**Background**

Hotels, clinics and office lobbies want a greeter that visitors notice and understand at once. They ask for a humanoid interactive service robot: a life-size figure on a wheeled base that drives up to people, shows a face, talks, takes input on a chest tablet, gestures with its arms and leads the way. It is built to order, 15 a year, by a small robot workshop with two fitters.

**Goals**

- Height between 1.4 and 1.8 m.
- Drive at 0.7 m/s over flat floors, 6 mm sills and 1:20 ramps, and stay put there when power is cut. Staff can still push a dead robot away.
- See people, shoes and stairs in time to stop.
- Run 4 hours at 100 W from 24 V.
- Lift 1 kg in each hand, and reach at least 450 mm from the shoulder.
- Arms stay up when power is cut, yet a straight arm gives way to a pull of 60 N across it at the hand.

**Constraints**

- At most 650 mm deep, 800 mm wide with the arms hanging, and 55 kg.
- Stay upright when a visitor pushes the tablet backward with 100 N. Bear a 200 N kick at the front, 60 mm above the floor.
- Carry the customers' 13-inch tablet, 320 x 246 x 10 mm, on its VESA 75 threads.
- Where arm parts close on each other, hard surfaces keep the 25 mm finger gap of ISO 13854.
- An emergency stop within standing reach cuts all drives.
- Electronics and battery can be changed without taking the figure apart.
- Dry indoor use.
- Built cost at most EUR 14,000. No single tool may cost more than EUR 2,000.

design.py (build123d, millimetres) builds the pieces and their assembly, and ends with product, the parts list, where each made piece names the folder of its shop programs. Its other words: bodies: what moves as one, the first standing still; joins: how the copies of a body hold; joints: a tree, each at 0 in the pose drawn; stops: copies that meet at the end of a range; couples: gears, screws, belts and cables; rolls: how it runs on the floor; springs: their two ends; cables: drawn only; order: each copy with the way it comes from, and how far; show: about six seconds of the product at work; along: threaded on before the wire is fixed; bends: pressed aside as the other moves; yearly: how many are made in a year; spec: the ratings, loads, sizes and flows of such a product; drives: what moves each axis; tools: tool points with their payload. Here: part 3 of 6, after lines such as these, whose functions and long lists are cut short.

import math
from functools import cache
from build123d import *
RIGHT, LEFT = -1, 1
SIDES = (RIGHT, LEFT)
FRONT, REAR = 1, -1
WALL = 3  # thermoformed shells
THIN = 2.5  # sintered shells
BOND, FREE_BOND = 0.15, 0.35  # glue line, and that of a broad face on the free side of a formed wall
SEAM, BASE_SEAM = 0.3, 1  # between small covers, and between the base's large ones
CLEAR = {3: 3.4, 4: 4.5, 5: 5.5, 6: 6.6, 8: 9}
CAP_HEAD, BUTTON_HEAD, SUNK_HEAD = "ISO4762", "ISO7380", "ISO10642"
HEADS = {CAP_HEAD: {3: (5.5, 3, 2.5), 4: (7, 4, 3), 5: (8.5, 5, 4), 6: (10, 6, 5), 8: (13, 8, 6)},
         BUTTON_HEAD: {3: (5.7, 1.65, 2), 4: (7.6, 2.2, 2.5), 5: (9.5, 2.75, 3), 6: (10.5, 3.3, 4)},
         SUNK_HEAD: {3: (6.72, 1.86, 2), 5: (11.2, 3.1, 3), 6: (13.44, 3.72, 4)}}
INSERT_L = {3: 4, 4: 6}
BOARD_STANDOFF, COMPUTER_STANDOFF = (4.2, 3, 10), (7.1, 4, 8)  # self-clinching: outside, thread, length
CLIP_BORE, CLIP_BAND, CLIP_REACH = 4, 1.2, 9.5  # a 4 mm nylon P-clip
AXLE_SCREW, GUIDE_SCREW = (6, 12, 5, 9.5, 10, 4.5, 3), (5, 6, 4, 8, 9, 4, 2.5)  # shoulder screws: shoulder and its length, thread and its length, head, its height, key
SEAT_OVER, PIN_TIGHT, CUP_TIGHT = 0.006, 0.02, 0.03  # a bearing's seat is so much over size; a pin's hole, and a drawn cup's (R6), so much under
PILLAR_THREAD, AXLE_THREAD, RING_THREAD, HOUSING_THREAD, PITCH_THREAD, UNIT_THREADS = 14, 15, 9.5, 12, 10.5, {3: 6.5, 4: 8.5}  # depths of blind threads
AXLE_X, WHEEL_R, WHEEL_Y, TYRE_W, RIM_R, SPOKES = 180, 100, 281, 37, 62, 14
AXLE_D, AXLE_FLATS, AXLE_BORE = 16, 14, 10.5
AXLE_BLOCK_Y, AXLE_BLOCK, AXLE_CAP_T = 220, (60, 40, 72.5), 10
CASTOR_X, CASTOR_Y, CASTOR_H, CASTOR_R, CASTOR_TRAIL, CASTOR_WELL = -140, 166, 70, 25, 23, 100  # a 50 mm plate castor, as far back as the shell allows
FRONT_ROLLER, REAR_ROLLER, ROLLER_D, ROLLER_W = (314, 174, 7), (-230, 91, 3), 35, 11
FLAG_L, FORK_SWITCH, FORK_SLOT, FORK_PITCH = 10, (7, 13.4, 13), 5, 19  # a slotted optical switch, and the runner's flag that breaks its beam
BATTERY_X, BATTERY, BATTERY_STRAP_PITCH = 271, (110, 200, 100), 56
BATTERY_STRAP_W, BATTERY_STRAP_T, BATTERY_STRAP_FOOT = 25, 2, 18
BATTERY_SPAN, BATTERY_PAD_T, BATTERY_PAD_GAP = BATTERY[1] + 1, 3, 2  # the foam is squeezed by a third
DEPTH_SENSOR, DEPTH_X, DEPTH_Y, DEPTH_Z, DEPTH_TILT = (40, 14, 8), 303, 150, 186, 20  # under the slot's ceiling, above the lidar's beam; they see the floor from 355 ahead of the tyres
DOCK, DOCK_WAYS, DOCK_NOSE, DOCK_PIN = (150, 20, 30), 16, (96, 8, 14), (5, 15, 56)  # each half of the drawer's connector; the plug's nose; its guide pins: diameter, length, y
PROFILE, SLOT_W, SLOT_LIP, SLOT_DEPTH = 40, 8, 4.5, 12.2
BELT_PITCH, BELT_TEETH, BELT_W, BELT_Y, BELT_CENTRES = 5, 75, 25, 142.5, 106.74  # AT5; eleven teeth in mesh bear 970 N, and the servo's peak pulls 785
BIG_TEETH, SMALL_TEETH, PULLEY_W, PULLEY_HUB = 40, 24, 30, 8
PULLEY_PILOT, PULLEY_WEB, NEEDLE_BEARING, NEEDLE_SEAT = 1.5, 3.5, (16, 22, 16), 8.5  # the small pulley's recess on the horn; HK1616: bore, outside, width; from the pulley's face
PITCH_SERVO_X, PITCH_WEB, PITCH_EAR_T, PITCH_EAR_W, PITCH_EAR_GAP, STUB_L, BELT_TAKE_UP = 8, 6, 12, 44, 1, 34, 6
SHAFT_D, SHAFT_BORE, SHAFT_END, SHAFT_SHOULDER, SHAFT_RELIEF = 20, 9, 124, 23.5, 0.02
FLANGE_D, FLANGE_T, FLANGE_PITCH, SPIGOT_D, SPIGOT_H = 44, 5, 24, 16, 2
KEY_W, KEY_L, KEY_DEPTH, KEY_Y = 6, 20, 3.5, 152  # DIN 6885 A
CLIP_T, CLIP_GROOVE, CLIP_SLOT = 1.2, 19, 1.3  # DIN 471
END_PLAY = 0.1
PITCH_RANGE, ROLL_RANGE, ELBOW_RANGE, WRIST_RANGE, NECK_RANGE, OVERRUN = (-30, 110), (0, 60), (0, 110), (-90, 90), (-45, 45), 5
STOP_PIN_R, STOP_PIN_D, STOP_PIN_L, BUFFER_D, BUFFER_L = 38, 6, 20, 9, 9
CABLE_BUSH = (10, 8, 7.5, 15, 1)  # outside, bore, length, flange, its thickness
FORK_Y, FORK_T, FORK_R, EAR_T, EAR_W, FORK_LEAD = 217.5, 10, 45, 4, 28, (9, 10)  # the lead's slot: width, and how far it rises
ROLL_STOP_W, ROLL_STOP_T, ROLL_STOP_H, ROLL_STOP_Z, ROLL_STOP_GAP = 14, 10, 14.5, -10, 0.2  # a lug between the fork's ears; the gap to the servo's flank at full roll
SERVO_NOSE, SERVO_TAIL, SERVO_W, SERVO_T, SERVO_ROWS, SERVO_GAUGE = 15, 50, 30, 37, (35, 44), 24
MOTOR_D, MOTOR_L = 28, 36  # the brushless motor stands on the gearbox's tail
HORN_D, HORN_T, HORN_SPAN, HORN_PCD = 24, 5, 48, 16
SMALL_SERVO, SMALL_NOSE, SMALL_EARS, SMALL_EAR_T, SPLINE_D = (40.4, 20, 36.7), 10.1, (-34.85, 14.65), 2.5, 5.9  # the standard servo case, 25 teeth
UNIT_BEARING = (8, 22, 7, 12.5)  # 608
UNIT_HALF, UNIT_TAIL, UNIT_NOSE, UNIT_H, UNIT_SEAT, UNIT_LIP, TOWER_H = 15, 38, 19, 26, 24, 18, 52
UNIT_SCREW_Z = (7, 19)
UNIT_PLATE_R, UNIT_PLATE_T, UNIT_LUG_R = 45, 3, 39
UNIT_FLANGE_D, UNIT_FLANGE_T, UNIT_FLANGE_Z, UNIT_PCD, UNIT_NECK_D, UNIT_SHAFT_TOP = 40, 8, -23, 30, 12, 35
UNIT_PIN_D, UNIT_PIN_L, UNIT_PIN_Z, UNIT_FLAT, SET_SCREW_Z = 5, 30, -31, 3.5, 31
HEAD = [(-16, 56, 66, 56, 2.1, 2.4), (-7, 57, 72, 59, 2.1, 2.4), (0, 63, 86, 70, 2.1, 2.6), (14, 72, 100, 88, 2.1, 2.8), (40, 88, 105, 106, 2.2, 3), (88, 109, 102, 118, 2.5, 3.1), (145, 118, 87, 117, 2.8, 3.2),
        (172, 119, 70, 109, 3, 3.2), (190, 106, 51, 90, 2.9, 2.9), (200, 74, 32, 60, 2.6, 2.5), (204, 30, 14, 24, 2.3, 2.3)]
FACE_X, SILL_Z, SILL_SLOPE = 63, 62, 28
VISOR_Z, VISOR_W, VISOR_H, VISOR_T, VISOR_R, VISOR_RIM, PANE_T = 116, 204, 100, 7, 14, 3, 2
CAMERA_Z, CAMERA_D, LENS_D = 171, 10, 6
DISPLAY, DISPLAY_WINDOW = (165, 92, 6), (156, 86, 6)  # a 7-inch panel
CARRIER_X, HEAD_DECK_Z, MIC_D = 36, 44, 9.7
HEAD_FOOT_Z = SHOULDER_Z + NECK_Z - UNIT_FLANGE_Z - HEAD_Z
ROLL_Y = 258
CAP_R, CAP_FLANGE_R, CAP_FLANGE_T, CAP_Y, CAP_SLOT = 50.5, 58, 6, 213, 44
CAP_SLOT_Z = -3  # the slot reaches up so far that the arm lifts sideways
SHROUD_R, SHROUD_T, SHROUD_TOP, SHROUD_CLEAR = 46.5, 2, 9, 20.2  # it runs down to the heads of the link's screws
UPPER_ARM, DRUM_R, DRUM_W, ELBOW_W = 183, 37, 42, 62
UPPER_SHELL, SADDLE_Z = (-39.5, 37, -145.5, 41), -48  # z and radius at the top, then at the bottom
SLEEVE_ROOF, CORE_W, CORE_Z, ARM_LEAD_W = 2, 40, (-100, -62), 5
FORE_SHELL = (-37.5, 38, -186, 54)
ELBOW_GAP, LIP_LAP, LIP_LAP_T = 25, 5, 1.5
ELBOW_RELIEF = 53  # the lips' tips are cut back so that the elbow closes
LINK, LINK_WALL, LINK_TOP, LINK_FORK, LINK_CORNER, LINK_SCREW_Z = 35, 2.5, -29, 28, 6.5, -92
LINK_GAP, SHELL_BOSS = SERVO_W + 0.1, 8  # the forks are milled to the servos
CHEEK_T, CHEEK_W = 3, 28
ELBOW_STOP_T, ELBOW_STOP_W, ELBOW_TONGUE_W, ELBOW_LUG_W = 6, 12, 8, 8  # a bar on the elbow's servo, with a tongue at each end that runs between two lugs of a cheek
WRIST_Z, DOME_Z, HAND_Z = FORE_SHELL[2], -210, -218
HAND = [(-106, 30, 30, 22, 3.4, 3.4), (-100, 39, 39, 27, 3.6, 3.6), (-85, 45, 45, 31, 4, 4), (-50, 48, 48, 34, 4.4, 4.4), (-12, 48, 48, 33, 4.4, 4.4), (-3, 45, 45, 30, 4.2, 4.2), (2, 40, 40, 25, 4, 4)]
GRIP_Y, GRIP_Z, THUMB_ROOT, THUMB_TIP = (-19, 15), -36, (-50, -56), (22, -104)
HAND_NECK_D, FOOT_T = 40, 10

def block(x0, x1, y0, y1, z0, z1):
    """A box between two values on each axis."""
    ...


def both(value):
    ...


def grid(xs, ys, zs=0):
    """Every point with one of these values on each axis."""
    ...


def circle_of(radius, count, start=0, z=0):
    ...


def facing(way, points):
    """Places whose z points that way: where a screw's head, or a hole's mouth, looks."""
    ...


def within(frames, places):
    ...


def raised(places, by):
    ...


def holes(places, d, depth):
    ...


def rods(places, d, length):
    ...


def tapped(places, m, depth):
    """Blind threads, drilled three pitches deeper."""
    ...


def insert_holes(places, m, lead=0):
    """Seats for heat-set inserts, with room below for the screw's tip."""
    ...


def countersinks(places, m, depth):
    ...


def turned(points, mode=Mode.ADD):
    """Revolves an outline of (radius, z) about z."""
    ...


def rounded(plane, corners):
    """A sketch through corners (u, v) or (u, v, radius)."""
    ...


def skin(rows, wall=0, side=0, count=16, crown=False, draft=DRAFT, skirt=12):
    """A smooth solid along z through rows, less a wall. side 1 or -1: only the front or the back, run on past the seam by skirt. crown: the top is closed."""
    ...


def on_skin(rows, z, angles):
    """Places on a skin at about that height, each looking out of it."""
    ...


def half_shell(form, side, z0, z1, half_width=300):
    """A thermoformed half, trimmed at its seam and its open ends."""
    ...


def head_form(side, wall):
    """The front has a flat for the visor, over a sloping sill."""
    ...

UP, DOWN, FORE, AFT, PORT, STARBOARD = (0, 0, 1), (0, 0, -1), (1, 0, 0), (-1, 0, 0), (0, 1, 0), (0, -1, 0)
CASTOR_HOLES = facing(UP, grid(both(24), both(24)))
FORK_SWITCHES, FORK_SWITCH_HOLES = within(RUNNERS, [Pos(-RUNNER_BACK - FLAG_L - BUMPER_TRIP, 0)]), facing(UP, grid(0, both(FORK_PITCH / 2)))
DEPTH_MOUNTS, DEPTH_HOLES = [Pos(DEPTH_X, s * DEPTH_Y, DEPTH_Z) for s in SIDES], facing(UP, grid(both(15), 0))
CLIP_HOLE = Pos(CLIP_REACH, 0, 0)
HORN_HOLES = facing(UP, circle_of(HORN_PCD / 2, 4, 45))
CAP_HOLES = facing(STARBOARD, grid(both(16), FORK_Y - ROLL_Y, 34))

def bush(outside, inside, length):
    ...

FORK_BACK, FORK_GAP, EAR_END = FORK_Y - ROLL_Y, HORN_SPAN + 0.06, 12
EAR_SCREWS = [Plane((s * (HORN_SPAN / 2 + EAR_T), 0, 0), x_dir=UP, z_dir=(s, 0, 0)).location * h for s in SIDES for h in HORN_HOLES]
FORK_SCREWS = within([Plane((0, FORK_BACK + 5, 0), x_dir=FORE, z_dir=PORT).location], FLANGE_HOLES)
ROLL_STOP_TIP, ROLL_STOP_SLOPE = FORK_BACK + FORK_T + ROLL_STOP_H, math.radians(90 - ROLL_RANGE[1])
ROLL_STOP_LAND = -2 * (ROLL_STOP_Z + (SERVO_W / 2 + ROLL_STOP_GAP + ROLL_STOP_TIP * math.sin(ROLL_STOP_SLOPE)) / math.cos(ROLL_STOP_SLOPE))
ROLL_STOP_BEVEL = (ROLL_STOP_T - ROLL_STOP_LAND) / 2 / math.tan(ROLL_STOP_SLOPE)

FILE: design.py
def fork_base():
    with BuildSketch(Plane.XZ.offset(-FORK_BACK)) as base:
        with Locations((0, -20)):
            Rectangle(HORN_SPAN + 2 * EAR_T, 2 * FORK_R, align=(Align.CENTER, Align.MIN))
        Circle(FORK_R, mode=Mode.INTERSECT)
        fillet(base.vertices(), 5)
    return base.sketch


def fork_lead():
    """The slot in which the arm's lead bends up out of the shaft."""
    with BuildSketch(Plane.XZ.offset(-FORK_BACK)) as slot:
        SlotCenterPoint((0, FORK_LEAD[1] / 2), (0, 0), FORK_LEAD[0])
    return slot.sketch


def make_shoulder_fork():
    """About the roll axis, which is x; y points out of the torso. The servo's flank meets the bevelled lug just past each end of the roll, before the arm bears on the cap."""
    half = [(FORK_BACK + FORK_T, ROLL_STOP_T / 2), (ROLL_STOP_TIP - ROLL_STOP_BEVEL, ROLL_STOP_T / 2), (ROLL_STOP_TIP, ROLL_STOP_LAND / 2)]
    with BuildPart() as fork:
        extrude(fork_base(), amount=FORK_T, dir=PORT)
        for s in SIDES:
            add(block(s * FORK_GAP / 2, s * (HORN_SPAN / 2 + EAR_T), FORK_BACK, EAR_END, *both(EAR_W / 2)))
        extrude(rounded(Plane.YZ.shift_origin((0, 0, ROLL_STOP_Z)), half + [(y, -z) for y, z in half[::-1]]), amount=ROLL_STOP_W / 2, both=True)
        back = facing(STARBOARD, [(0, FORK_BACK, 0)])
        holes(back, SPIGOT_D, SPIGOT_H + 0.5)
        extrude(fork_lead(), amount=FORK_T, dir=PORT, mode=Mode.SUBTRACT)
        holes(raised(FORK_SCREWS, FORK_T), 8, FORK_T)
        holes(FORK_SCREWS, CLEAR[4], FORK_T)
        holes(CAP_HOLES, CLEAR[3], FORK_T)
        holes(facing(STARBOARD, [(0, FORK_BACK, STOP_PIN_R)]), STOP_PIN_D - PIN_TIGHT, FORK_T)
        holes(EAR_SCREWS, CLEAR[3], EAR_T)
    return fork.part


def make_shoulder_cap():
    """The slot's end is bevelled: as the arm rolls out, it lifts a finger off the shroud and onto the soft sleeve."""
    back, inner = CAP_Y - ROLL_Y, CAP_R - THIN
    with BuildPart() as bevel:
        turned([(inner + 0.7, CAP_SLOT_Z), (CAP_R + 1.5, CAP_SLOT_Z), (CAP_R + 1.5, CAP_SLOT_Z + 6)])
        add(block(*both(CAP_SLOT / 2 - 2), 0, 70, -70, 70), mode=Mode.INTERSECT)
    with BuildPart() as cap:
        with BuildSketch() as half:
            with BuildLine():
                Polyline((inner, 0), (inner, back), (CAP_FLANGE_R, back), (CAP_FLANGE_R, back + CAP_FLANGE_T), (CAP_R, back + CAP_FLANGE_T), (CAP_R, 0))
                CenterArc((0, 0), CAP_R, 0, 90)
                Line((0, CAP_R), (0, inner))
                CenterArc((0, 0), inner, 0, 90)
            make_face()
            fillet(half.vertices().sort_by_distance((CAP_FLANGE_R, back + CAP_FLANGE_T))[0], 3.5)
            fillet(half.vertices().sort_by_distance((CAP_R, back + CAP_FLANGE_T))[0], 3)
        revolve(axis=Axis.Y)
        seats = raised(CAP_HOLES, -FORK_T)
        rods(seats, 9, 12)
        for p in (seat.position for seat in seats):
            add(block(p.X - 2, p.X + 2, p.Y, p.Y + 12, p.Z, p.Z + 12.2))
        insert_holes(seats, 3)
        extrude(rounded(Plane.XZ, [(-CAP_SLOT / 2, -70), (CAP_SLOT / 2, -70), (CAP_SLOT / 2, CAP_SLOT_Z, 3), (-CAP_SLOT / 2, CAP_SLOT_Z, 3)]), amount=70, both=True, mode=Mode.SUBTRACT)
        add(bevel.part, mode=Mode.SUBTRACT)
    return cap.part.solid()


SHROUD_SCREWS = facing(PORT, grid(both(SERVO_GAUGE / 2), SERVO_W / 2 + 3, 0))


def make_shoulder_shroud():
    """Swings with the arm under the cap, and shuts the whole of the cap's slot over the servo and its lead. y points out of the torso."""
    with BuildPart() as hollow:
        Sphere(SHROUD_R - SHROUD_T)
        with BuildSketch(Plane.XZ.offset(-SERVO_W / 2)):
            with Locations(*grid(both(SERVO_GAUGE / 2), 0)):
                Circle(6)
        extrude(amount=-SHROUD_R, mode=Mode.SUBTRACT)
    with BuildPart() as shroud:
        Sphere(SHROUD_R)
        add(hollow.part, mode=Mode.SUBTRACT)
        add(block(*both(CAP_SLOT / 2 - 1), SERVO_W / 2, SHROUD_R, -SHROUD_R, SHROUD_TOP), mode=Mode.INTERSECT)
        add(block(*both(CAP_SLOT), 0, SHROUD_CLEAR, -SHROUD_R, LINK_TOP + 9), mode=Mode.SUBTRACT)
        holes(raised(SHROUD_SCREWS, SHROUD_R), 8, SHROUD_R)
        holes(SHROUD_SCREWS, CLEAR[4], 3)
    return shroud.part.solid()


# ---------------------------------------------------------------- Arm. The upper arm hangs from the roll axis, the forearm from the elbow's

ELBOW = Pos(0, 0, -UPPER_ARM)
LINK_BOTTOM = -UPPER_ARM - LINK_TOP
ROLL_SERVO_SCREWS = [Plane((x, s * LINK / 2, -z), z_dir=(0, s, 0)).location for s in SIDES for x in both(SERVO_GAUGE / 2) for z in SERVO_ROWS]
ELBOW_SERVO_SCREWS = [Plane((s * LINK / 2, y, z - UPPER_ARM), z_dir=(s, 0, 0)).location for s in SIDES for y in both(SERVO_GAUGE / 2) for z in SERVO_ROWS]
SHELL_SCREW = facing(AFT, [(-LINK / 2, 0, LINK_SCREW_Z)])
SHELL_PEG_D, DRUM_TAB_T = 4.2, 2.9
CHEEKS = [Plane((0, s * HORN_SPAN / 2, 0), x_dir=DOWN, z_dir=(0, s, 0)).location for s in SIDES]
CHEEK_HOLES = facing(UP, [(-WRIST_Z - z, 0, CHEEK_T) for z in UNIT_SCREW_Z])
CHEEK_PLATES = [Plane((0, s * (HORN_SPAN + CHEEK_T) / 2 - CHEEK_T / 2, 0), x_dir=DOWN, z_dir=PORT).location for s in SIDES]  # both lie the same way round, with their lugs in line
ELBOW_STOP_AT = Plane((-SERVO_W / 2, 0, 0), x_dir=PORT, z_dir=AFT).location
ELBOW_STOP_HOLES = facing(UP, grid(both(SERVO_GAUGE / 2), 0, ELBOW_STOP_T))
UNIT_LUGS = facing(DOWN, circle_of(UNIT_LUG_R, 3))


def make_upper_arm_link():
    """Square tube, forked at each end round a servo."""
    with BuildPart() as link:
        add(block(*both(LINK / 2), *both(LINK / 2), LINK_BOTTOM, LINK_TOP))
        add(block(*both(SERVO_W / 2), *both(SERVO_W / 2), LINK_BOTTOM, LINK_TOP), mode=Mode.SUBTRACT)
        for plane, z in ((Plane.YZ, LINK_TOP), (Plane.XZ, LINK_BOTTOM)):
            with BuildSketch(plane):
                with Locations((0, z)):
                    RectangleRounded(LINK_GAP, 2 * LINK_FORK, LINK_CORNER)
            extrude(amount=LINK, both=True, mode=Mode.SUBTRACT)
        holes(ROLL_SERVO_SCREWS + ELBOW_SERVO_SCREWS, CLEAR[4], LINK_WALL)
        holes(SHELL_SCREW, SHELL_PEG_D, LINK_WALL)
    return link.part


def cone(z0, r0, z1, r1):
    return [(0, z0), (r0, z0), (r1, z1), (0, z1)]


def elbow_side(reach):
    """All that lies before the forearm shell's hard edge, or reach beyond it; from the elbow's axis."""
    angle = math.radians(ELBOW_RANGE[1] / 2)
    rise = (ELBOW_GAP / 2 + reach) / math.cos(angle)
    with BuildPart() as wedge:
        extrude(rounded(Plane.XZ, [(-rise / math.tan(angle), 0), (70, 0), (70, -rise - 70 * math.tan(angle))]), amount=60, both=True)
    return wedge.part


def elbow_relief(way):
    """What is cut from a soft rim, so that the elbow closes."""
    return rounded(Plane.XZ, [(0, 0), (70, 0), (70, way * 70 * math.tan(math.radians(ELBOW_RELIEF)))])


def shell_cone(shell, wall, past=0):
    """A shell's cone less a wall, run on past its top."""
    z0, r0, z1, r1 = shell
    with BuildPart() as solid:
        turned(cone(z0 + past, r0 - wall - past * (r1 - r0) / (z0 - z1), z1, r1 - wall))
    return solid.part


def make_forearm_lip():
    """A rubber wedge that completes the shell's rim, with a lap that is bonded inside the shell."""
    with BuildPart() as lap:
        add(shell_cone(FORE_SHELL, THIN + BOND) & elbow_side(LIP_LAP))
        add(shell_cone(FORE_SHELL, THIN + BOND + LIP_LAP_T), mode=Mode.SUBTRACT)
        add(elbow_side(-LIP_LAP), mode=Mode.SUBTRACT)
    with BuildPart() as lip:
        add(shell_cone(FORE_SHELL, 0) & elbow_side(-BOND))
        add(shell_cone(FORE_SHELL, THIN + BOND), mode=Mode.SUBTRACT)
        add(lap.part)
        extrude(elbow_relief(-1), amount=60, both=True, mode=Mode.SUBTRACT)
    return lip.part.solid()


def saddle(grow):
    """Under the shoulder cap."""
    with BuildSketch(Plane.XZ) as shape:
        Circle(CAP_R + 1.5 + grow)
        with Locations((0, SADDLE_Z - grow)):
            Rectangle(120, 20, align=(Align.CENTER, Align.MAX), mode=Mode.SUBTRACT)
    return shape.sketch


def sleeve_hollow():
    with BuildPart() as hollow:
        add(shell_cone(UPPER_SHELL, THIN, -SLEEVE_ROOF))
        extrude(saddle(SLEEVE_ROOF), amount=50, both=True, mode=Mode.SUBTRACT)
    return hollow.part


def make_upper_arm_shell():
    """A soft sleeve, held at its front and back only. Its roof shuts it round the link, with a notch for the lead on either side."""
    with BuildPart() as shell:
        add(shell_cone(UPPER_SHELL, 0))
        add(sleeve_hollow(), mode=Mode.SUBTRACT)
        extrude(saddle(0), amount=50, both=True, mode=Mode.SUBTRACT)
        with BuildSketch(Plane.XY.offset(SADDLE_Z)):
            RectangleRounded(SERVO_T + 1, LINK + 1, 1)
            SlotOverall(LINK + 2 * ARM_LEAD_W + 2, ARM_LEAD_W, rotation=90)
        extrude(amount=2 * SLEEVE_ROOF, both=True, mode=Mode.SUBTRACT)
        extrude(ELBOW * elbow_relief(1), amount=60, both=True, mode=Mode.SUBTRACT)
        holes(raised(SHELL_SCREW, SHELL_BOSS + 20), 9, 20)
    return shell.part.solid()


def make_upper_arm_core():
    """Slides over the link, with the sleeve bonded to its two curved ends; a screw in its insert pegs it to the link's wall."""
    low, high = CORE_Z
    with BuildPart() as pockets:
        add(shell_cone(UPPER_SHELL, THIN + BOND + 2))
        add(block(-50, 50, *both(CORE_W / 2 - 2), low, high), mode=Mode.INTERSECT)
        add(block(*both(CORE_W / 2), -50, 50, low, high), mode=Mode.SUBTRACT)
    with BuildPart() as core:
        add(block(-50, 50, *both(CORE_W / 2), low, high))
        add(shell_cone(UPPER_SHELL, THIN + BOND), mode=Mode.INTERSECT)
        add(pockets.part, mode=Mode.SUBTRACT)
        rods(raised(SHELL_SCREW, SHELL_BOSS), 11, SHELL_BOSS - 1)
        add(block(*both(LINK / 2 + 0.15), *both(LINK / 2 + 0.15), low, high), mode=Mode.SUBTRACT)
        insert_holes(raised(SHELL_SCREW, SHELL_BOSS), 4)
        holes(raised(SHELL_SCREW, SHELL_BOSS + 20), 9, 20)
    return core.part.solid()


def make_elbow_drum():
    """An open ring round the elbow's servo, with two tabs that sit over the heads of the servo's screws. The lead lies in the rear tab's slot."""
    with BuildPart() as drum:
        with BuildSketch(Plane.XZ):
            Circle(DRUM_R)
            Circle(DRUM_R - THIN, mode=Mode.SUBTRACT)
        extrude(amount=DRUM_W / 2, both=True)
        chamfer(drum.edges().filter_by(GeomType.CIRCLE).group_by(SortBy.RADIUS)[-1], 0.6)
        add(block(*both(LINK / 2 + 0.1), *both(DRUM_W), 0, DRUM_R), mode=Mode.SUBTRACT)
        for s in SIDES:
            add(block(s * (LINK / 2 + 0.1), s * (LINK / 2 + 0.1 + DRUM_TAB_T), *both(LINK / 2 + 1.5), DRUM_R - 9, SERVO_TAIL + 1))
        add(block(-LINK / 2 - ARM_LEAD_W - 1.5, 0, *both(ARM_LEAD_W / 2), 0, SERVO_TAIL + 1), mode=Mode.SUBTRACT)
        holes(within([ELBOW.inverse()], raised(ELBOW_SERVO_SCREWS, 5)), HEADS[CAP_HEAD][4][0] + 0.3, 5)
    return drum.part.solid()


def make_elbow_cap():
    """On a cheek's outer face; x points to the wrist."""
    low, high = DRUM_W / 2 + 0.5 - HORN_SPAN / 2 - CHEEK_T, ELBOW_W / 2 - HORN_SPAN / 2 - CHEEK_T
    with BuildPart() as cap:
        revolve(rounded(Plane.XZ, [(0, high), (0, 0), (3.5, 0), (3.5, high - 2), (DRUM_R - THIN, high - 2, 4.5), (DRUM_R - THIN, low), (DRUM_R, low), (DRUM_R, high, 7)]), Axis.Z)
        add(block(20, DRUM_R, *both(CHEEK_W / 2 + 7), low, 0.2), mode=Mode.SUBTRACT)  # for the cheek, and the lead beside it
        for s in SIDES:
            add(block(14, 22, s * (CHEEK_W / 2 + 0.15), s * (CHEEK_W / 2 + 2.15), -2, high - 2))
        countersinks(facing(UP, [(0, 0, high)]), 3, high)
    return cap.part.solid()


def make_elbow_stop():
    """Lies across the servo's rear flank, inside the drum."""
    root, tip = HORN_SPAN / 2 - 1, HORN_SPAN / 2 + CHEEK_T + 0.5
    with BuildPart() as stop:
        with BuildSketch():
            Polygon((0, 0), (tip, 0), (tip, ELBOW_TONGUE_W / 2), (root, ELBOW_TONGUE_W / 2), (SERVO_T / 2, ELBOW_STOP_W / 2), (0, ELBOW_STOP_W / 2), align=None)
            mirror(about=Plane.XZ)
            mirror(about=Plane.YZ)
        extrude(amount=ELBOW_STOP_T)
        holes(ELBOW_STOP_HOLES, CLEAR[4], ELBOW_STOP_T)
    return stop.part

def make_forearm_cheek():
    """Its lugs meet the elbow's stop just past each end of the range."""
    with BuildPart() as cheek:
        with BuildSketch() as outline:
            Circle(CHEEK_W / 2)
            Rectangle(-WRIST_Z, CHEEK_W, align=(Align.MIN, Align.CENTER))
            for way, end in zip(both(1), ELBOW_RANGE):
                with Locations(Rot(0, 0, end + way * OVERRUN) * Pos(-way * (ELBOW_TONGUE_W + ELBOW_LUG_W) / 2, 0)):
                    Rectangle(ELBOW_LUG_W, SERVO_W / 2 + ELBOW_STOP_T, align=(Align.CENTER, Align.MIN))
                fillet(outline.vertices(Select.LAST), 1)
            with Locations((-WRIST_Z / 2, 0)):
                SlotOverall(110, 12, mode=Mode.SUBTRACT)
        extrude(amount=CHEEK_T)
        holes(raised([Pos(), *HORN_HOLES], CHEEK_T), CLEAR[3], CHEEK_T)
        holes(CHEEK_HOLES, CLEAR[4], CHEEK_T)
    return cheek.part


def make_forearm_shell():
    z0, r0, z1, r1 = FORE_SHELL
    lugs = within([Pos(0, 0, WRIST_Z)], UNIT_LUGS)
    with BuildPart() as hollow:
        turned(cone(z0, r0 - THIN, z1, r1 - THIN))
        with BuildSketch(Plane.XY.offset(WRIST_Z)):
            with PolarLocations(UNIT_LUG_R + 10, 3):
                SlotCenterToCenter(20, 9)
        extrude(amount=10, mode=Mode.SUBTRACT)
    with BuildPart() as shell:
        turned(cone(*FORE_SHELL))
        add(hollow.part, mode=Mode.SUBTRACT)
        add(elbow_side(0), mode=Mode.SUBTRACT)
        insert_holes(lugs, 3)
    return shell.part.solid()


def make_wrist_dome():
    """From the forearm shell's rim."""
    r, low, mouth = FORE_SHELL[3], DOME_Z - WRIST_Z, UNIT_FLANGE_D / 2 + 1

    def bowl(wall):
        with BuildSketch(Plane.XZ) as half:
            with BuildLine():
                arc = ThreePointArc((r - wall, 0), (42 - 0.7 * wall, -15.5 + 0.7 * wall), (mouth, low + wall))
                Polyline(arc @ 1, (0, low + wall), (0, 0), arc @ 0)
            make_face()
        return half.sketch

    with BuildPart() as hollow:
        revolve(bowl(THIN), Axis.Z)
        holes(raised(facing(UP, circle_of(UNIT_LUG_R, 3)), -UNIT_PLATE_T), 10, 20)
    with BuildPart() as dome:
        revolve(bowl(0), Axis.Z)
        add(hollow.part, mode=Mode.SUBTRACT)
        holes([Pos()], 2 * mouth, -low)
        holes(raised(UNIT_LUGS, 30), 6.5, 22)
        holes(raised(UNIT_LUGS, 8), CLEAR[3], 8)
    return dome.part.solid()


UNIT_FLANGE_HOLES = facing(UP, circle_of(UNIT_PCD / 2, 4, 45))


def flange_seat(at):
    """In a foot that stands on a unit's flange; at: the middle of their joint face, looking at the flange."""
    holes([at], UNIT_NECK_D + 0.3, SPIGOT_H + 0.5)
    holes(within([at], UNIT_FLANGE_HOLES), CLEAR[4], FOOT_T)
    holes([at * Pos(UNIT_PCD / 2, 0)], UNIT_PIN_D + 0.2, FOOT_T)  # the flange's pin clocks and drives it


@cache
def hand(side):
    """A hollow mitten: the fingers' block lies outside, the thumb toward the body."""
    top = WRIST_Z + UNIT_FLANGE_Z - HAND_Z

    def mitten(wall):
        with BuildPart() as form:
            add(skin(HAND, wall, 0, 22, draft=0))
            if wall:
                add(block(-60, 60, -60, 60, HAND[0][0] + wall, top - FOOT_T), mode=Mode.INTERSECT)
            inner, outer = GRIP_Y[0] - wall, GRIP_Y[1] + wall
            extrude(rounded(Plane.YZ, [(inner, -120), (outer, -120), (outer, GRIP_Z + wall, 13 + wall), (inner, GRIP_Z + wall, 13 + wall)]), amount=60, both=True, mode=Mode.SUBTRACT)
            (x0, z0), (x1, z1) = THUMB_ROOT, THUMB_TIP
            extrude(rounded(Plane.XZ, [(x0 - 10, z0 + 1.2 * wall), (x0, z0 + 1.2 * wall), (x1, z1 + 1.2 * wall, 14), (60, z1 + 20 + 1.2 * wall), (60, -120), (x0 - 10, -120)]),
                    amount=60, dir=STARBOARD, mode=Mode.SUBTRACT)
        return form.part

    with BuildPart() as shell:
        add(mitten(0))
        rods([Pos(0, 0, top)], HAND_NECK_D, FOOT_T)
        add(mitten(THIN), mode=Mode.SUBTRACT)
        flange_seat(Pos(0, 0, top))
        holes(raised(UNIT_FLANGE_HOLES, top - FOOT_T), 8, 60)
        if side == RIGHT:
            mirror(about=Plane.XZ, mode=Mode.REPLACE)
    return shell.part.solid()


def make_left_hand():
    return hand(LEFT)


def make_right_hand():
    return hand(RIGHT)


# ---------------------------------------------------------------- The unit that turns each wrist and the neck

UNIT_PLATE_HOLES = facing(DOWN, grid(both(11), both(20.5)))
UNIT_SIDE_HOLES = [Plane((0, s * HORN_SPAN / 2, z), z_dir=(0, s, 0)).location for s in SIDES for z in UNIT_SCREW_Z]
UNIT_END_HOLES = facing(AFT, grid(-UNIT_TAIL, 0, UNIT_SCREW_Z))
EAR_HOLES = facing(UP, grid(SMALL_EARS, both(5), TOWER_H))
TOWER_GAP = (SMALL_NOSE - SMALL_SERVO[0] - 0.3, SMALL_NOSE + 0.3)
UNIT_SPACER = (UNIT_NECK_D, UNIT_BEARING[0] + 0.1, UNIT_SEAT - 2 * UNIT_BEARING[2] - END_PLAY)  # between the inner rings


def bearing_block_plan():
    half = [(UNIT_NOSE, 10, 1.5), (UNIT_HALF, 14, 8), (UNIT_HALF, HORN_SPAN / 2, 2), (-UNIT_HALF, HORN_SPAN / 2, 2), (-UNIT_HALF, 10, 6.5), (-UNIT_TAIL, 10, 1)]
    return rounded(Plane.XY, half + [(x, -y, r) for x, y, r in half[::-1]])


def make_bearing_block():
    with BuildPart() as body:
        extrude(bearing_block_plan(), amount=TOWER_H, dir=UP)
        add(block(*TOWER_GAP, -30, 30, UNIT_H, TOWER_H), mode=Mode.SUBTRACT)
        for s in SIDES:
            add(block(-UNIT_HALF - 1, UNIT_NOSE, s * 10, s * 30, UNIT_H, TOWER_H), mode=Mode.SUBTRACT)
        bore = UNIT_BEARING[1] / 2  # H7
        turned([(0, 0), (bore + 0.4, 0), (bore, 0.4), (bore, UNIT_SEAT), (UNIT_LIP / 2, UNIT_SEAT), (UNIT_LIP / 2, UNIT_H), (0, UNIT_H)], Mode.SUBTRACT)
        tapped(UNIT_PLATE_HOLES + EAR_HOLES, 3, UNIT_THREADS[3])
        tapped(UNIT_SIDE_HOLES + UNIT_END_HOLES, 4, UNIT_THREADS[4])
    return body.part


def make_bearing_plate():
    """Holds the bearings in; the flange's pin runs in its slot."""
    swing = WRIST_RANGE[1] + OVERRUN
    with BuildPart() as plate:
        with BuildSketch():
            Circle(UNIT_PLATE_R)
            Circle(UNIT_LIP / 2, mode=Mode.SUBTRACT)
            SlotArc(CenterArc((0, 0), UNIT_PCD / 2, -swing, 2 * swing), UNIT_PIN_D + 0.6, mode=Mode.SUBTRACT)
            with Locations(*circle_of(35, 3, 60)):
                Circle(6.5, mode=Mode.SUBTRACT)
        extrude(amount=-UNIT_PLATE_T)
        holes(raised(UNIT_PLATE_HOLES + UNIT_LUGS, UNIT_PLATE_T), CLEAR[3], UNIT_PLATE_T)
    return plate.part


def flanged_shaft_outline():
    """From the spigot up; the bearing seat is k5."""
    r, spigot, top = (UNIT_BEARING[0] + SEAT_OVER) / 2, UNIT_FLANGE_Z - SPIGOT_H, UNIT_FLANGE_Z + UNIT_FLANGE_T
    return [(UNIT_NECK_D / 2 - 0.5, spigot), (UNIT_NECK_D / 2, spigot + 0.5), (UNIT_NECK_D / 2, UNIT_FLANGE_Z), (UNIT_FLANGE_D / 2, UNIT_FLANGE_Z), (UNIT_FLANGE_D / 2, top), (UNIT_NECK_D / 2, top),
            (UNIT_NECK_D / 2, 0), (r, 0), (r, UNIT_SHAFT_TOP - 0.5), (r - 0.5, UNIT_SHAFT_TOP)]


def make_flanged_shaft():
    top = UNIT_FLANGE_Z + UNIT_FLANGE_T
    with BuildPart() as shaft:
        turned([(0, UNIT_FLANGE_Z - SPIGOT_H), *flanged_shaft_outline(), (0, UNIT_SHAFT_TOP)])
        add(block(-5, 5, UNIT_FLAT, 5, SET_SCREW_Z - 4, UNIT_SHAFT_TOP), mode=Mode.SUBTRACT)
        holes(raised(UNIT_FLANGE_HOLES, top), 4, UNIT_FLANGE_T)
        holes([Pos(UNIT_PCD / 2, 0, top)], UNIT_PIN_D - PIN_TIGHT, UNIT_FLANGE_T)
    return shaft.part


def make_bearing_spacer():
    return bush(*UNIT_SPACER)


# ---------------------------------------------------------------- Head

HEAD_SCREWS = on_skin(HEAD, HEAD_DECK_Z + 2, (128, 232))
CARRIER_SCREWS = facing(AFT, grid(CARRIER_X, both(18), (HEAD_DECK_Z + 8, HEAD_DECK_Z + 25)))
HEAD_CLIP = Plane((-31, 0, 22), x_dir=PORT, z_dir=AFT).location
FACE_AT = Plane((FACE_X, 0, VISOR_Z), x_dir=PORT, z_dir=FORE).location
CAMERA_AT = FACE_AT * Pos(0, CAMERA_Z - VISOR_Z, 0)
MIC_AT = Plane((CARRIER_X + 12, 0, HEAD_DECK_Z - 14), z_dir=DOWN).location
DISPLAY_X = FACE_X - WALL - 2 * BOND - DISPLAY[2]


def make_head_front():
    with BuildPart() as shell:
        add(half_shell(head_form, FRONT, 0, 300))
        with BuildSketch(Plane(FACE_AT)):
            RectangleRounded(*DISPLAY_WINDOW)
        extrude(amount=-2 * WALL, mode=Mode.SUBTRACT)
        holes([CAMERA_AT], CAMERA_D + 1, 2 * WALL)
    return shell.part.solid()


def make_head_rear():
    with BuildPart() as shell:
        add(half_shell(head_form, REAR, 0, 300))
        holes(raised(HEAD_SCREWS, WALL), 5, 3 * WALL)
    return shell.part.solid()


def make_visor_frame():
    """Bonded on the face; its ends wrap round the temples."""
    top = Plane(FACE_AT * Pos(0, 0, VISOR_T))
    with BuildPart() as frame:
        with BuildSketch(top):
            RectangleRounded(VISOR_W, VISOR_H, VISOR_R)
            with Locations((0, CAMERA_Z - VISOR_Z)):
                Circle(LENS_D / 2 + 3)
            with Locations((0, VISOR_H / 2 + 1)):
                Rectangle(LENS_D + 6, 2 * (CAMERA_Z - VISOR_Z - VISOR_H / 2 - 1))
        extrude(amount=-VISOR_T - 22)
        add(head_form(FRONT, -BOND), mode=Mode.SUBTRACT)
        with BuildSketch(top):
            RectangleRounded(VISOR_W - 2 * VISOR_RIM, VISOR_H - 2 * VISOR_RIM, VISOR_R - VISOR_RIM)
        extrude(amount=-PANE_T, mode=Mode.SUBTRACT)
        with BuildSketch(top):
            RectangleRounded(*DISPLAY_WINDOW)
        extrude(amount=-VISOR_T, mode=Mode.SUBTRACT)
        holes(raised([CAMERA_AT], VISOR_T), LENS_D, VISOR_T)
    return frame.part.solid()


def make_visor_window():
    with BuildPart() as pane:
        with BuildSketch():
            RectangleRounded(VISOR_W - 2 * (VISOR_RIM + SEAM), VISOR_H - 2 * (VISOR_RIM + SEAM), VISOR_R - VISOR_RIM - SEAM)
        extrude(amount=PANE_T)
    return pane.part


def make_display_carrier():
    """A tray that shuts the display in behind the face, and holds camera and microphone."""
    w, h, t = DISPLAY
    back = Plane(FACE_AT * Pos(0, 0, DISPLAY_X - FACE_X))
    with BuildPart() as carrier:
        with BuildSketch(back.offset(-THIN)):
            RectangleRounded(w + 7, h + 7, 3)
        extrude(amount=THIN + t + 1)
        rods(raised([CAMERA_AT], -WALL), CAMERA_D + 6, 16)
        add(block(CARRIER_X, FACE_X - WALL - 2, -26, 26, MIC_AT.position.Z, VISOR_Z - h / 2 + 6))
        with BuildSketch(back):
            Rectangle(w + 0.6, h + 0.6)
        extrude(amount=t + 1, mode=Mode.SUBTRACT)
        with BuildSketch(back):
            RectangleRounded(w - 30, h - 30, 8)
        extrude(amount=-THIN, mode=Mode.SUBTRACT)
        add(head_form(FRONT, WALL + BOND), mode=Mode.INTERSECT)
        holes([CAMERA_AT], CAMERA_D + 0.2, 30)
        holes([MIC_AT], MIC_D + 0.2, 5)
        holes([MIC_AT], 7, 60)
        insert_holes(CARRIER_SCREWS, 3)
    return carrier.part.solid()


def make_head_frame():
    """A stem on the neck's flange, under a deck that carries the face and the back of the head."""
    with BuildPart() as frame:
        rods([Pos(0, 0, HEAD_DECK_Z)], 46, HEAD_DECK_Z - HEAD_FOOT_Z)
        with BuildSketch(Plane.XY.offset(HEAD_DECK_Z)):
            half = [(CARRIER_X, 28), (-6, 32), (-50, 90), (-68, 77), (-30, 24)]
            Polygon(*half, *[(x, -y) for x, y in half[::-1]], align=None)
        extrude(amount=-5)
        add(block(CARRIER_X - 4, CARRIER_X, -26, 26, HEAD_DECK_Z - 12, HEAD_DECK_Z + 31))
        for s in SIDES:
            extrude(rounded(Plane.XZ.offset(s * 24.5), [(-15, HEAD_DECK_Z), (CARRIER_X - 4, HEAD_DECK_Z), (CARRIER_X - 4, HEAD_DECK_Z + 31)]), amount=1.5, both=True)
        add(HEAD_CLIP * block(-4, CLIP_REACH + 6, -6, 6, -16, 0))
        rods(HEAD_SCREWS, 14, 24)
        add(head_form(REAR, WALL) + block(-30, 60, -50, 50, HEAD_FOOT_Z, 80), mode=Mode.INTERSECT)
        holes([Pos(0, 0, HEAD_DECK_Z)], 40, HEAD_DECK_Z - HEAD_FOOT_Z - FOOT_T)
        flange_seat(Pos(0, 0, HEAD_FOOT_Z) * Rot(0, 180, 0))
        insert_holes([HEAD_CLIP * CLIP_HOLE], 4)
        holes(raised(CARRIER_SCREWS, 4), CLEAR[3], 4)
        insert_holes(raised(HEAD_SCREWS, -WALL - 0.3), 4, 1)
    return frame.part.solid()


# ---------------------------------------------------------------- Bought parts

def hexagon(z, across, height, mode=Mode.ADD):
    with BuildSketch(Plane.XY.offset(z)) as shape:
        RegularPolygon(across / 2, 6, major_radius=False)
    extrude(shape.sketch, amount=height, mode=mode)


@cache
def make_screw(kind, m, length):
    d, h, key = HEADS[kind][m]
    r, tip = m / 2, 0.1 * m
    head = {CAP_HEAD: [(r, 0), (d / 2, 0), (d / 2, h - 0.3), (d / 2 - 0.3, h), (0, h)], BUTTON_HEAD: [(r, 0), (d / 2, 0), (d / 2, 0.15 * h), (0.42 * d, 0.6 * h), (0.27 * d, h), (0, h)],
            SUNK_HEAD: [(r, -h), (d / 2, 0), (0, 0)]}[kind]
    with BuildPart() as screw:
        turned([(0, -length), (r - tip, -length), (r, tip - length), *head])
        hexagon(head[-1][1], key, -0.6 * h, Mode.SUBTRACT)
    return screw.part


def make_tapping_screw():
    with BuildPart() as screw:
        turned([(0, -9.5), (1.45, -8), (1.45, 0), (2.75, 0), (2.75, 1.4), (1.8, 2.4), (0, 2.4)])
        with BuildSketch(Plane.XY.offset(2.4)):
            Rectangle(2.8, 0.6)
            Rectangle(0.6, 2.8)
        extrude(amount=-1.4, mode=Mode.SUBTRACT)
    return screw.part


def make_set_screw(m, length):
    with BuildPart() as screw:
        turned([(0, -length), (m / 2 - 0.7, -length), (m / 2, 0.7 - length), (m / 2, 0), (0, 0)])
        hexagon(0, m / 2, -m / 2, Mode.SUBTRACT)
    return screw.part


@cache
def make_nut(m, across, height):
    with BuildPart() as nut:
        hexagon(0, across, height)
        holes([Pos(0, 0, height)], m, height)
    return nut.part


@cache
def make_insert(m):
    with BuildPart() as insert:
        turned([(m / 2, 0), (m / 2 + 0.5, 0), (m / 2 + 0.5, -INSERT_L[m]), (m / 2, -INSERT_L[m])])
    return insert.part


def make_dowel(d, length):
    with BuildPart() as pin:
        Cylinder(d / 2, length, align=(Align.CENTER, Align.CENTER, Align.MIN))
        chamfer(pin.edges().filter_by(GeomType.CIRCLE), 0.1 * d)
    return pin.part


def make_cable_bush():
    outside, bore, length, flange, t = CABLE_BUSH
    with BuildPart() as liner:
        turned([(bore / 2, t), (flange / 2, t), (flange / 2, 0), (outside / 2, 0), (outside / 2, t - length + 0.8), (outside / 2 - 0.4, t - length), (bore / 2, t - length)])
    return liner.part


def make_slot_nut():
    """Its sprung ball presses on the slot's floor, and keeps it where it is put."""
    half = [(3.9, 1.2), (3.9, 0), (6.75, 0), (6.75, -4), (4.35, -6.4)]
    with BuildPart() as nut:
        extrude(rounded(Plane.YZ.offset(-8), half + [(-y, z) for y, z in half[::-1]]), amount=22, dir=FORE)
        with Locations((11.65, 0, SLOT_LIP - SLOT_DEPTH + 1.75)):
            Sphere(1.75)
        holes([Pos(0, 0, 2)], 6, 10)
    return nut.part


def make_lock_nut(m, across, height, total):
    with BuildPart() as nut:
        hexagon(0, across, height)
        turned([(0, height), (0.47 * across, height), (0.4 * across, total), (0, total)])
        holes([Pos(0, 0, total)], m, total)
    return nut.part


def make_battery_pad():
    with BuildPart() as pad:
        Box(BATTERY[1] - 20, BATTERY_STRAP_W, BATTERY_PAD_T, align=(Align.CENTER, Align.CENTER, Align.MAX))
    return pad.part


def make_grommet(size, panel):
    """A snap bushing; its flange lies on z = 0."""
    hole, bore, flange = (d / 2 for d in size)
    end = -panel - 3
    with BuildPart() as grommet:
        turned([(bore, end), (hole - 0.4, end), (hole + 0.3, -panel - 0.1), (hole - 0.05, -panel - 0.1), (hole - 0.05, 0), (flange, 0), (flange, 1.2), (bore + 0.6, 1.2), (bore, 0.6)])
        with Locations((0, 0, end)):
            with PolarLocations(hole, 4, 45):
                Box(4, 1.5, panel + 2, align=(Align.CENTER, Align.CENTER, Align.MIN), mode=Mode.SUBTRACT)
    return grommet.part


def make_cable_clip(bore, reach):
    """The lead runs along y."""
    r = bore / 2 + CLIP_BAND
    with BuildPart() as clip:
        with BuildSketch(Plane.XZ):
            Rectangle(reach + 5, 2 * CLIP_BAND, align=(Align.MIN, Align.MIN))
            with Locations((0, r)):
                Circle(r)
                Circle(bore / 2, mode=Mode.SUBTRACT)
        extrude(amount=5, both=True)
        holes([Pos(reach, 0, r)], 4.4, r)
    return clip.part


def make_inner_ring(bearing):
    bore, _, width, outside = bearing
    r, half = outside / 2, width / 2
    with BuildPart() as ring:
        turned([(bore / 2, 0), (r, 0), (r, half - 1.6), (r - 0.7, half - 0.6), (r - 0.7, half + 0.6), (r, half + 1.6), (r, width), (bore / 2, width)])
    return ring.part


def make_outer_ring(bearing):
    """With its seals, and its balls, which run in the inner ring's groove."""
    _, outside, width, inner = bearing
    r, land = inner / 2 + 0.05, outside / 2 - 0.09 * (outside - bearing[0]) - 0.6
    with BuildPart() as ring:
        turned([(r, 0.3), (land, 0.3), (land, 0), (outside / 2, 0), (outside / 2, width), (land, width), (land, width - 0.3), (r, width - 0.3),
                (r, width / 2 + 1.6), (r - 0.7, width / 2 + 0.6), (r - 0.7, width / 2 - 0.6), (r, width / 2 - 1.6)])
    return ring.part


def make_key():
    with BuildPart() as key:
        with BuildSketch():
            SlotOverall(KEY_L, KEY_W)
        extrude(amount=KEY_W)
    return key.part


def make_circlip():
    inner = CLIP_GROOVE / 2
    with BuildPart() as ring:
        with BuildSketch():
            with Locations((0, 0.5)):
                Circle(inner + 2.1)
            with Locations(*grid(both(3.8), -inner - 1)):
                RectangleRounded(4, 5.4, 1)
            Circle(inner, mode=Mode.SUBTRACT)
            Rectangle(3.6, 2 * inner, align=(Align.CENTER, Align.MAX), mode=Mode.SUBTRACT)
            with Locations(*grid(both(3.8), -inner - 1.6)):
                Circle(1, mode=Mode.SUBTRACT)
        extrude(amount=CLIP_T)
    return ring.part


def pitch_radius(teeth):
    return teeth * BELT_PITCH / (2 * math.pi)


# The belt lies in x and y, the big pulley at the origin and the small one on +x; a groove of the big pulley points up the robot
BELT_LEAN = math.asin((pitch_radius(BIG_TEETH) - pitch_radius(SMALL_TEETH)) / BELT_CENTRES)
BELT_RUN = BELT_CENTRES * math.cos(BELT_LEAN)
BELT_START = pitch_radius(BIG_TEETH) * (-math.pi / 2 - BELT_LEAN + math.asin(PITCH_SERVO_X / BELT_CENTRES)) % BELT_PITCH
SMALL_PULLEY_TURN = math.degrees(math.pi / 2 - BELT_LEAN - (BELT_START - BELT_RUN) % BELT_PITCH / pitch_radius(SMALL_TEETH))


def belt_point(s, out):
    """s along the pitch line from the big pulley's top, and out of it."""
    r1, r2, a = pitch_radius(BIG_TEETH), pitch_radius(SMALL_TEETH), BELT_LEAN
    wrap = r2 * (math.pi - 2 * a)
    if s < BELT_RUN:
        centre, r, angle, along = 0, r1, math.pi / 2 - a, s
    elif s < 2 * BELT_RUN + wrap:
        centre, r, angle, along = BELT_CENTRES, r2, math.pi / 2 - a - min(s - BELT_RUN, wrap) / r2, max(s - BELT_RUN - wrap, 0)
    else:
        centre, r, angle, along = 0, r1, a - math.pi / 2 - (s - 2 * BELT_RUN - wrap) / r1, 0
    return centre + (r + out) * math.cos(angle) + along * math.sin(angle), (r + out) * math.sin(angle) - along * math.cos(angle)


def make_belt():
    tooth = [(-1.8, -0.58), (-1.25, -1.8), (1.25, -1.8), (1.8, -0.58)]
    length = BELT_TEETH * BELT_PITCH
    with BuildPart() as belt:
        with BuildSketch():
            Circle(pitch_radius(BIG_TEETH) + 0.9)
            with Locations((BELT_CENTRES, 0)):
                Circle(pitch_radius(SMALL_TEETH) + 0.9)
            make_hull()
            Polygon(*[belt_point((BELT_START + k * BELT_PITCH + u) % length, out) for k in range(BELT_TEETH) for u, out in tooth][::-1], align=None, mode=Mode.SUBTRACT)
        extrude(amount=BELT_W / 2, both=True)
    return belt.part


def pulley_teeth(teeth):
    r = pitch_radius(teeth) - 0.61
    with BuildSketch() as shape:
        Circle(r)
        with PolarLocations(r, teeth):
            Polygon((0, -1.9), (0, 1.9), (-1.25, 1.3), (-1.25, -1.3), align=None, mode=Mode.SUBTRACT)
    return shape.sketch


def make_big_pulley():
    """Its keyway is on +y."""
    with BuildPart() as pulley:
        extrude(pulley_teeth(BIG_TEETH), amount=PULLEY_W / 2 - 1.5, both=True)
        rods([Pos(0, 0, PULLEY_W / 2), Pos(0, 0, 1.5 - PULLEY_W / 2)], 70, 1.5)
        rods([Pos(0, 0, PULLEY_W / 2 + PULLEY_HUB)], 40, PULLEY_HUB)
        holes([Pos(0, 0, PULLEY_W)], SHAFT_D + 0.03, 2 * PULLEY_W)
        add(block(*both(KEY_W / 2 + 0.01), 0, SHAFT_D / 2 + 2.8, *both(PULLEY_W)), mode=Mode.SUBTRACT)
    return pulley.part


def make_small_pulley():
    """Its recess, at -z, is centred on the horn; its bore takes the needle bearing under the belt's middle."""
    with BuildPart() as pulley:
        extrude(pulley_teeth(SMALL_TEETH), amount=PULLEY_W / 2, both=True)
        holes(facing(DOWN, [(0, 0, -PULLEY_W / 2)]), HORN_D + 0.04, PULLEY_PILOT)
        holes([Pos(0, 0, PULLEY_W / 2)], NEEDLE_BEARING[1] - CUP_TIGHT, PULLEY_W - PULLEY_PILOT - PULLEY_WEB)
        holes(raised(HORN_HOLES, PULLEY_W / 2), 3.2, PULLEY_W)
    return pulley.part


def make_stub():
    with BuildPart() as stub:
        Cylinder((NEEDLE_BEARING[0] - SEAT_OVER) / 2, STUB_L, align=(Align.CENTER, Align.CENTER, Align.MIN))
        chamfer(stub.edges().filter_by(GeomType.CIRCLE), 0.5)
    return stub.part


def make_needle_bearing():
    """The drawn cup, with its needles."""
    bore, outside, width = NEEDLE_BEARING
    with BuildPart() as cup:
        revolve(rounded(Plane.XZ, [(bore / 2 + 0.02, 0), (outside / 2, 0, 0.8), (outside / 2, width, 0.8), (bore / 2 + 0.02, width)]), Axis.Z)
    return cup.part


SERVO_HOLES = [Plane((-x, s * SERVO_W / 2, z), z_dir=(0, s, 0)).location for s in SIDES for x in (0, *SERVO_ROWS) for z in both(SERVO_GAUGE / 2)]
HORN_THREADS = [Plane((0, 0, s * HORN_SPAN / 2), x_dir=FORE, z_dir=(0, 0, s)).location * h for s in SIDES for h in (Pos(), *HORN_HOLES)]
SERVO_SOCKET = 18


def make_servo_case():
    """The output's axis is z and the case's tail points to -x; a bus socket lies in each flank. The slip clutch sits in the worm wheel."""
    with BuildPart() as case:
        add(block(-SERVO_TAIL, SERVO_NOSE, *both(SERVO_W / 2), *both(SERVO_T / 2)))
        fillet(case.edges().filter_by(Axis.Z), 2.5)
        holes([Pos(0, 0, SERVO_T / 2)], 8.1, SERVO_T)
        holes(SERVO_HOLES, 4, 7.5)
        for s in SIDES:
            add(block(-SERVO_SOCKET - 3, -SERVO_SOCKET + 3, s * SERVO_W / 2, s * (SERVO_W / 2 - 4), -6, 6), mode=Mode.SUBTRACT)
        rods(facing(FORE, [(-SERVO_TAIL, 0, 0)]), MOTOR_D, MOTOR_L)
    return case.part


def make_servo_output():
    """Horn and idler."""
    end, back = HORN_SPAN / 2, HORN_SPAN / 2 - HORN_T
    half = [(0, end), (HORN_D / 2, end), (HORN_D / 2, back), (5.5, back), (5.5, SERVO_T / 2 + 0.05), (4, SERVO_T / 2 + 0.05)]
    with BuildPart() as output:
        turned(half + [(r, -z) for r, z in half[::-1]])
        holes(HORN_THREADS, 3, HORN_T + 1)
    return output.part


SMALL_FACE_Z = TOWER_H - 7.5
SPLINE_Z = SMALL_FACE_Z - 5.4


def spline_sketch():
    with BuildSketch(Plane.XY.offset(SPLINE_Z)) as shape:
        Polygon(*[p[:2] for pair in zip(circle_of(SPLINE_D / 2, 25), circle_of(SPLINE_D / 2 - 0.3, 25, 7.2)) for p in pair], align=None)
    return shape.sketch


def make_small_servo_case():
    length, width, height = SMALL_SERVO
    with BuildPart() as case:
        add(block(SMALL_NOSE - length, SMALL_NOSE, *both(width / 2), SMALL_FACE_Z, SMALL_FACE_Z + height))
        fillet(case.edges().filter_by(Axis.Z), 1)
        add(block(SMALL_EARS[0] - 2.5, SMALL_EARS[1] + 2.5, *both(width / 2 - 1), TOWER_H, TOWER_H + SMALL_EAR_T))
        rods([Pos(0, 0, SMALL_FACE_Z)], 13, 1.6)
        holes(facing(DOWN, [(0, 0, SMALL_FACE_Z - 1.6)]), SPLINE_D + 0.1, 6)
        holes(raised(EAR_HOLES, SMALL_EAR_T), CLEAR[3], SMALL_EAR_T)
    return case.part


def make_small_servo_output():
    with BuildPart() as output:
        extrude(spline_sketch(), amount=3.8)
        rods([Pos(0, 0, SMALL_FACE_Z + 4.35)], SPLINE_D, 5.95)
    return output.part


COUPLER_D = 16
SET_SCREW_AT = Plane((0, UNIT_FLAT + 4, SET_SCREW_Z), z_dir=PORT).location


def make_coupler():
    top = SMALL_FACE_Z - 2
    with BuildPart() as coupler:
        turned([(4.02, UNIT_SEAT - END_PLAY), (6, UNIT_SEAT - END_PLAY), (6, UNIT_H + 1), (COUPLER_D / 2, UNIT_H + 1), (COUPLER_D / 2, top), (0, top), (0, UNIT_SHAFT_TOP + 1), (4.02, UNIT_SHAFT_TOP + 1)])
        extrude(spline_sketch(), amount=5, mode=Mode.SUBTRACT)
        holes(raised([SET_SCREW_AT], 1), 4, 6)
    return coupler.part


AXLE_END, AXLE_SHOULDER = (AXLE_BLOCK_Y + y - WHEEL_Y for y in both(AXLE_BLOCK[1] / 2))


def make_hub_stator():
    """z points out of the robot; the axle's flats lie on y. The lead and the brake's release cable come in through its bore."""
    with BuildPart() as stator:
        turned([(AXLE_BORE / 2, AXLE_END), (AXLE_D / 2, AXLE_END), (AXLE_D / 2, -15.5), (52.5, -15.5), (52.5, 4.5), (AXLE_BORE / 2, 4.5)])
        for s in SIDES:
            add(block(-10, 10, s * AXLE_FLATS / 2, s * 10, AXLE_END, AXLE_SHOULDER), mode=Mode.SUBTRACT)
    return stator.part


def make_hub_rotor():
    with BuildPart() as rotor:
        turned([(AXLE_D / 2 + 0.05, -18.5), (RIM_R, -18.5), (RIM_R, 14), (RIM_R - 3, 14), (RIM_R - 6, 11), (17, 15), (13, 17), (0, 17), (0, 4.55), (53, 4.55), (53, -15.55), (AXLE_D / 2 + 0.05, -15.55)])
        with BuildSketch(Plane.XY.offset(6)):
            with PolarLocations(0, SPOKES):
                add(rounded(Plane.XY, [(20, -2.2, 1.5), (54, -9, 3), (54, 9, 3), (20, 2.2, 1.5)]))
        extrude(amount=12, mode=Mode.SUBTRACT)
        holes([Pos(0, 0, 17)], 14, 2)
    return rotor.part


def make_tyre():
    with BuildPart() as tyre:
        revolve(rounded(Plane.XZ, [(RIM_R, -TYRE_W / 2, 8), (WHEEL_R, -TYRE_W / 2, 17), (WHEEL_R, TYRE_W / 2, 17), (RIM_R, TYRE_W / 2, 8)]), Axis.Z)
    return tyre.part


CASTOR_AXLE = Pos(-CASTOR_TRAIL, 0, CASTOR_R - CASTOR_H) * Rot(90, 0, 0)


def make_castor_plate():
    with BuildPart() as plate:
        with BuildSketch():
            RectangleRounded(60, 60, 5)
        extrude(amount=-2)
        turned([(0, -2), (15, -2), (18, -5.9), (4, -5.9), (4, -12.1), (5.5, -12.1), (5.5, -13.5), (0, -13.5)])
        holes(CASTOR_HOLES, 6.2, 2)
    return plate.part


def make_castor_fork():
    x, _, z = CASTOR_AXLE.position
    with BuildPart() as fork:
        extrude(rounded(Plane.XZ, [(20, -10), (-20, -10), (x - 10, z - 7, 6), (x + 6, z - 8, 6), (20, -16)]), amount=14.5, both=True)
        add(block(-60, 60, *both(12.5), -70, -12), mode=Mode.SUBTRACT)
        turned([(0, -6), (18, -6), (20, -10), (0, -10)])
        holes([Pos()], 8.1, 13)
        rods(raised([CASTOR_AXLE], 17), 6, 34)
    return fork.part


def make_castor_wheel():
    with BuildPart() as wheel:
        half = [(3.05, 12.4), (7.5, 12.4), (7.5, 5), (17, 5), (19, 10), (CASTOR_R, 10, 3)]
        revolve(rounded(Plane.XZ, half + [(p[0], -p[1], *p[2:]) for p in half[::-1]]), Axis.Z)
    return wheel.part


def make_roller():
    with BuildPart() as roller:
        half = [(AXLE_SCREW[0] / 2 + 0.05, ROLLER_W / 2), (ROLLER_D / 2, ROLLER_W / 2, 2.5)]
        revolve(rounded(Plane.XZ, half + [(p[0], -p[1], *p[2:]) for p in half[::-1]]), Axis.Z)
    return roller.part


def make_shoulder_screw(d, length, m, thread, head, height, key):
    """Its shoulder seats on z = 0."""
    with BuildPart() as screw:
        turned([(0, -thread), (0.4 * m, -thread), (m / 2, 0.1 * m - thread), (m / 2, -m / 2), (0.38 * m, -m / 2), (0.38 * m, 0), (d / 2, 0), (d / 2, length), (head / 2, length),
                (head / 2, length + height - 0.4), (head / 2 - 0.4, length + height), (0, length + height)])
        hexagon(length + height, key, -height / 2, Mode.SUBTRACT)
    return screw.part


def make_fork_switch():
    """The beam crosses its slot along y, 3 below its top."""
    t, width, height = FORK_SWITCH
    with BuildPart() as switch:
        with BuildSketch():
            SlotOverall(FORK_PITCH + t, t, rotation=90)
        extrude(amount=2)
        add(block(*both(t / 2), *both(width / 2 - 0.3), 0, height))
        add(block(*both(t), *both(FORK_SLOT / 2), 4, height), mode=Mode.SUBTRACT)
        holes(raised(FORK_SWITCH_HOLES, 2), 3.2, 2)
    return switch.part


def make_depth_sensor():
    """Looks along z; its socket is in its back."""
    length, width, height = DEPTH_SENSOR
    with BuildPart() as sensor:
        with BuildSketch():
            RectangleRounded(length, width, 2)
        extrude(amount=2)
        add(block(*both(length / 2 - 9), *both(width / 2), 0, height))
        holes(facing(UP, grid(both(3), 0, height)), 4, 0.6)  # the windows of laser and receiver
        add(block(*both(4), *both(2), 0, 3), mode=Mode.SUBTRACT)
        holes(raised(DEPTH_HOLES, 2), CLEAR[3], 2)
    return sensor.part


DOCK_TOP = COMPUTER_STANDOFF[2] + DOCK[2]


def dock_ways(top):
    """Where the leads enter a half's lid."""
    return [((i + 0.5 - DOCK_WAYS / 2) * (DOCK[0] - 26) / DOCK_WAYS, 0, top - 3) for i in range(DOCK_WAYS)]
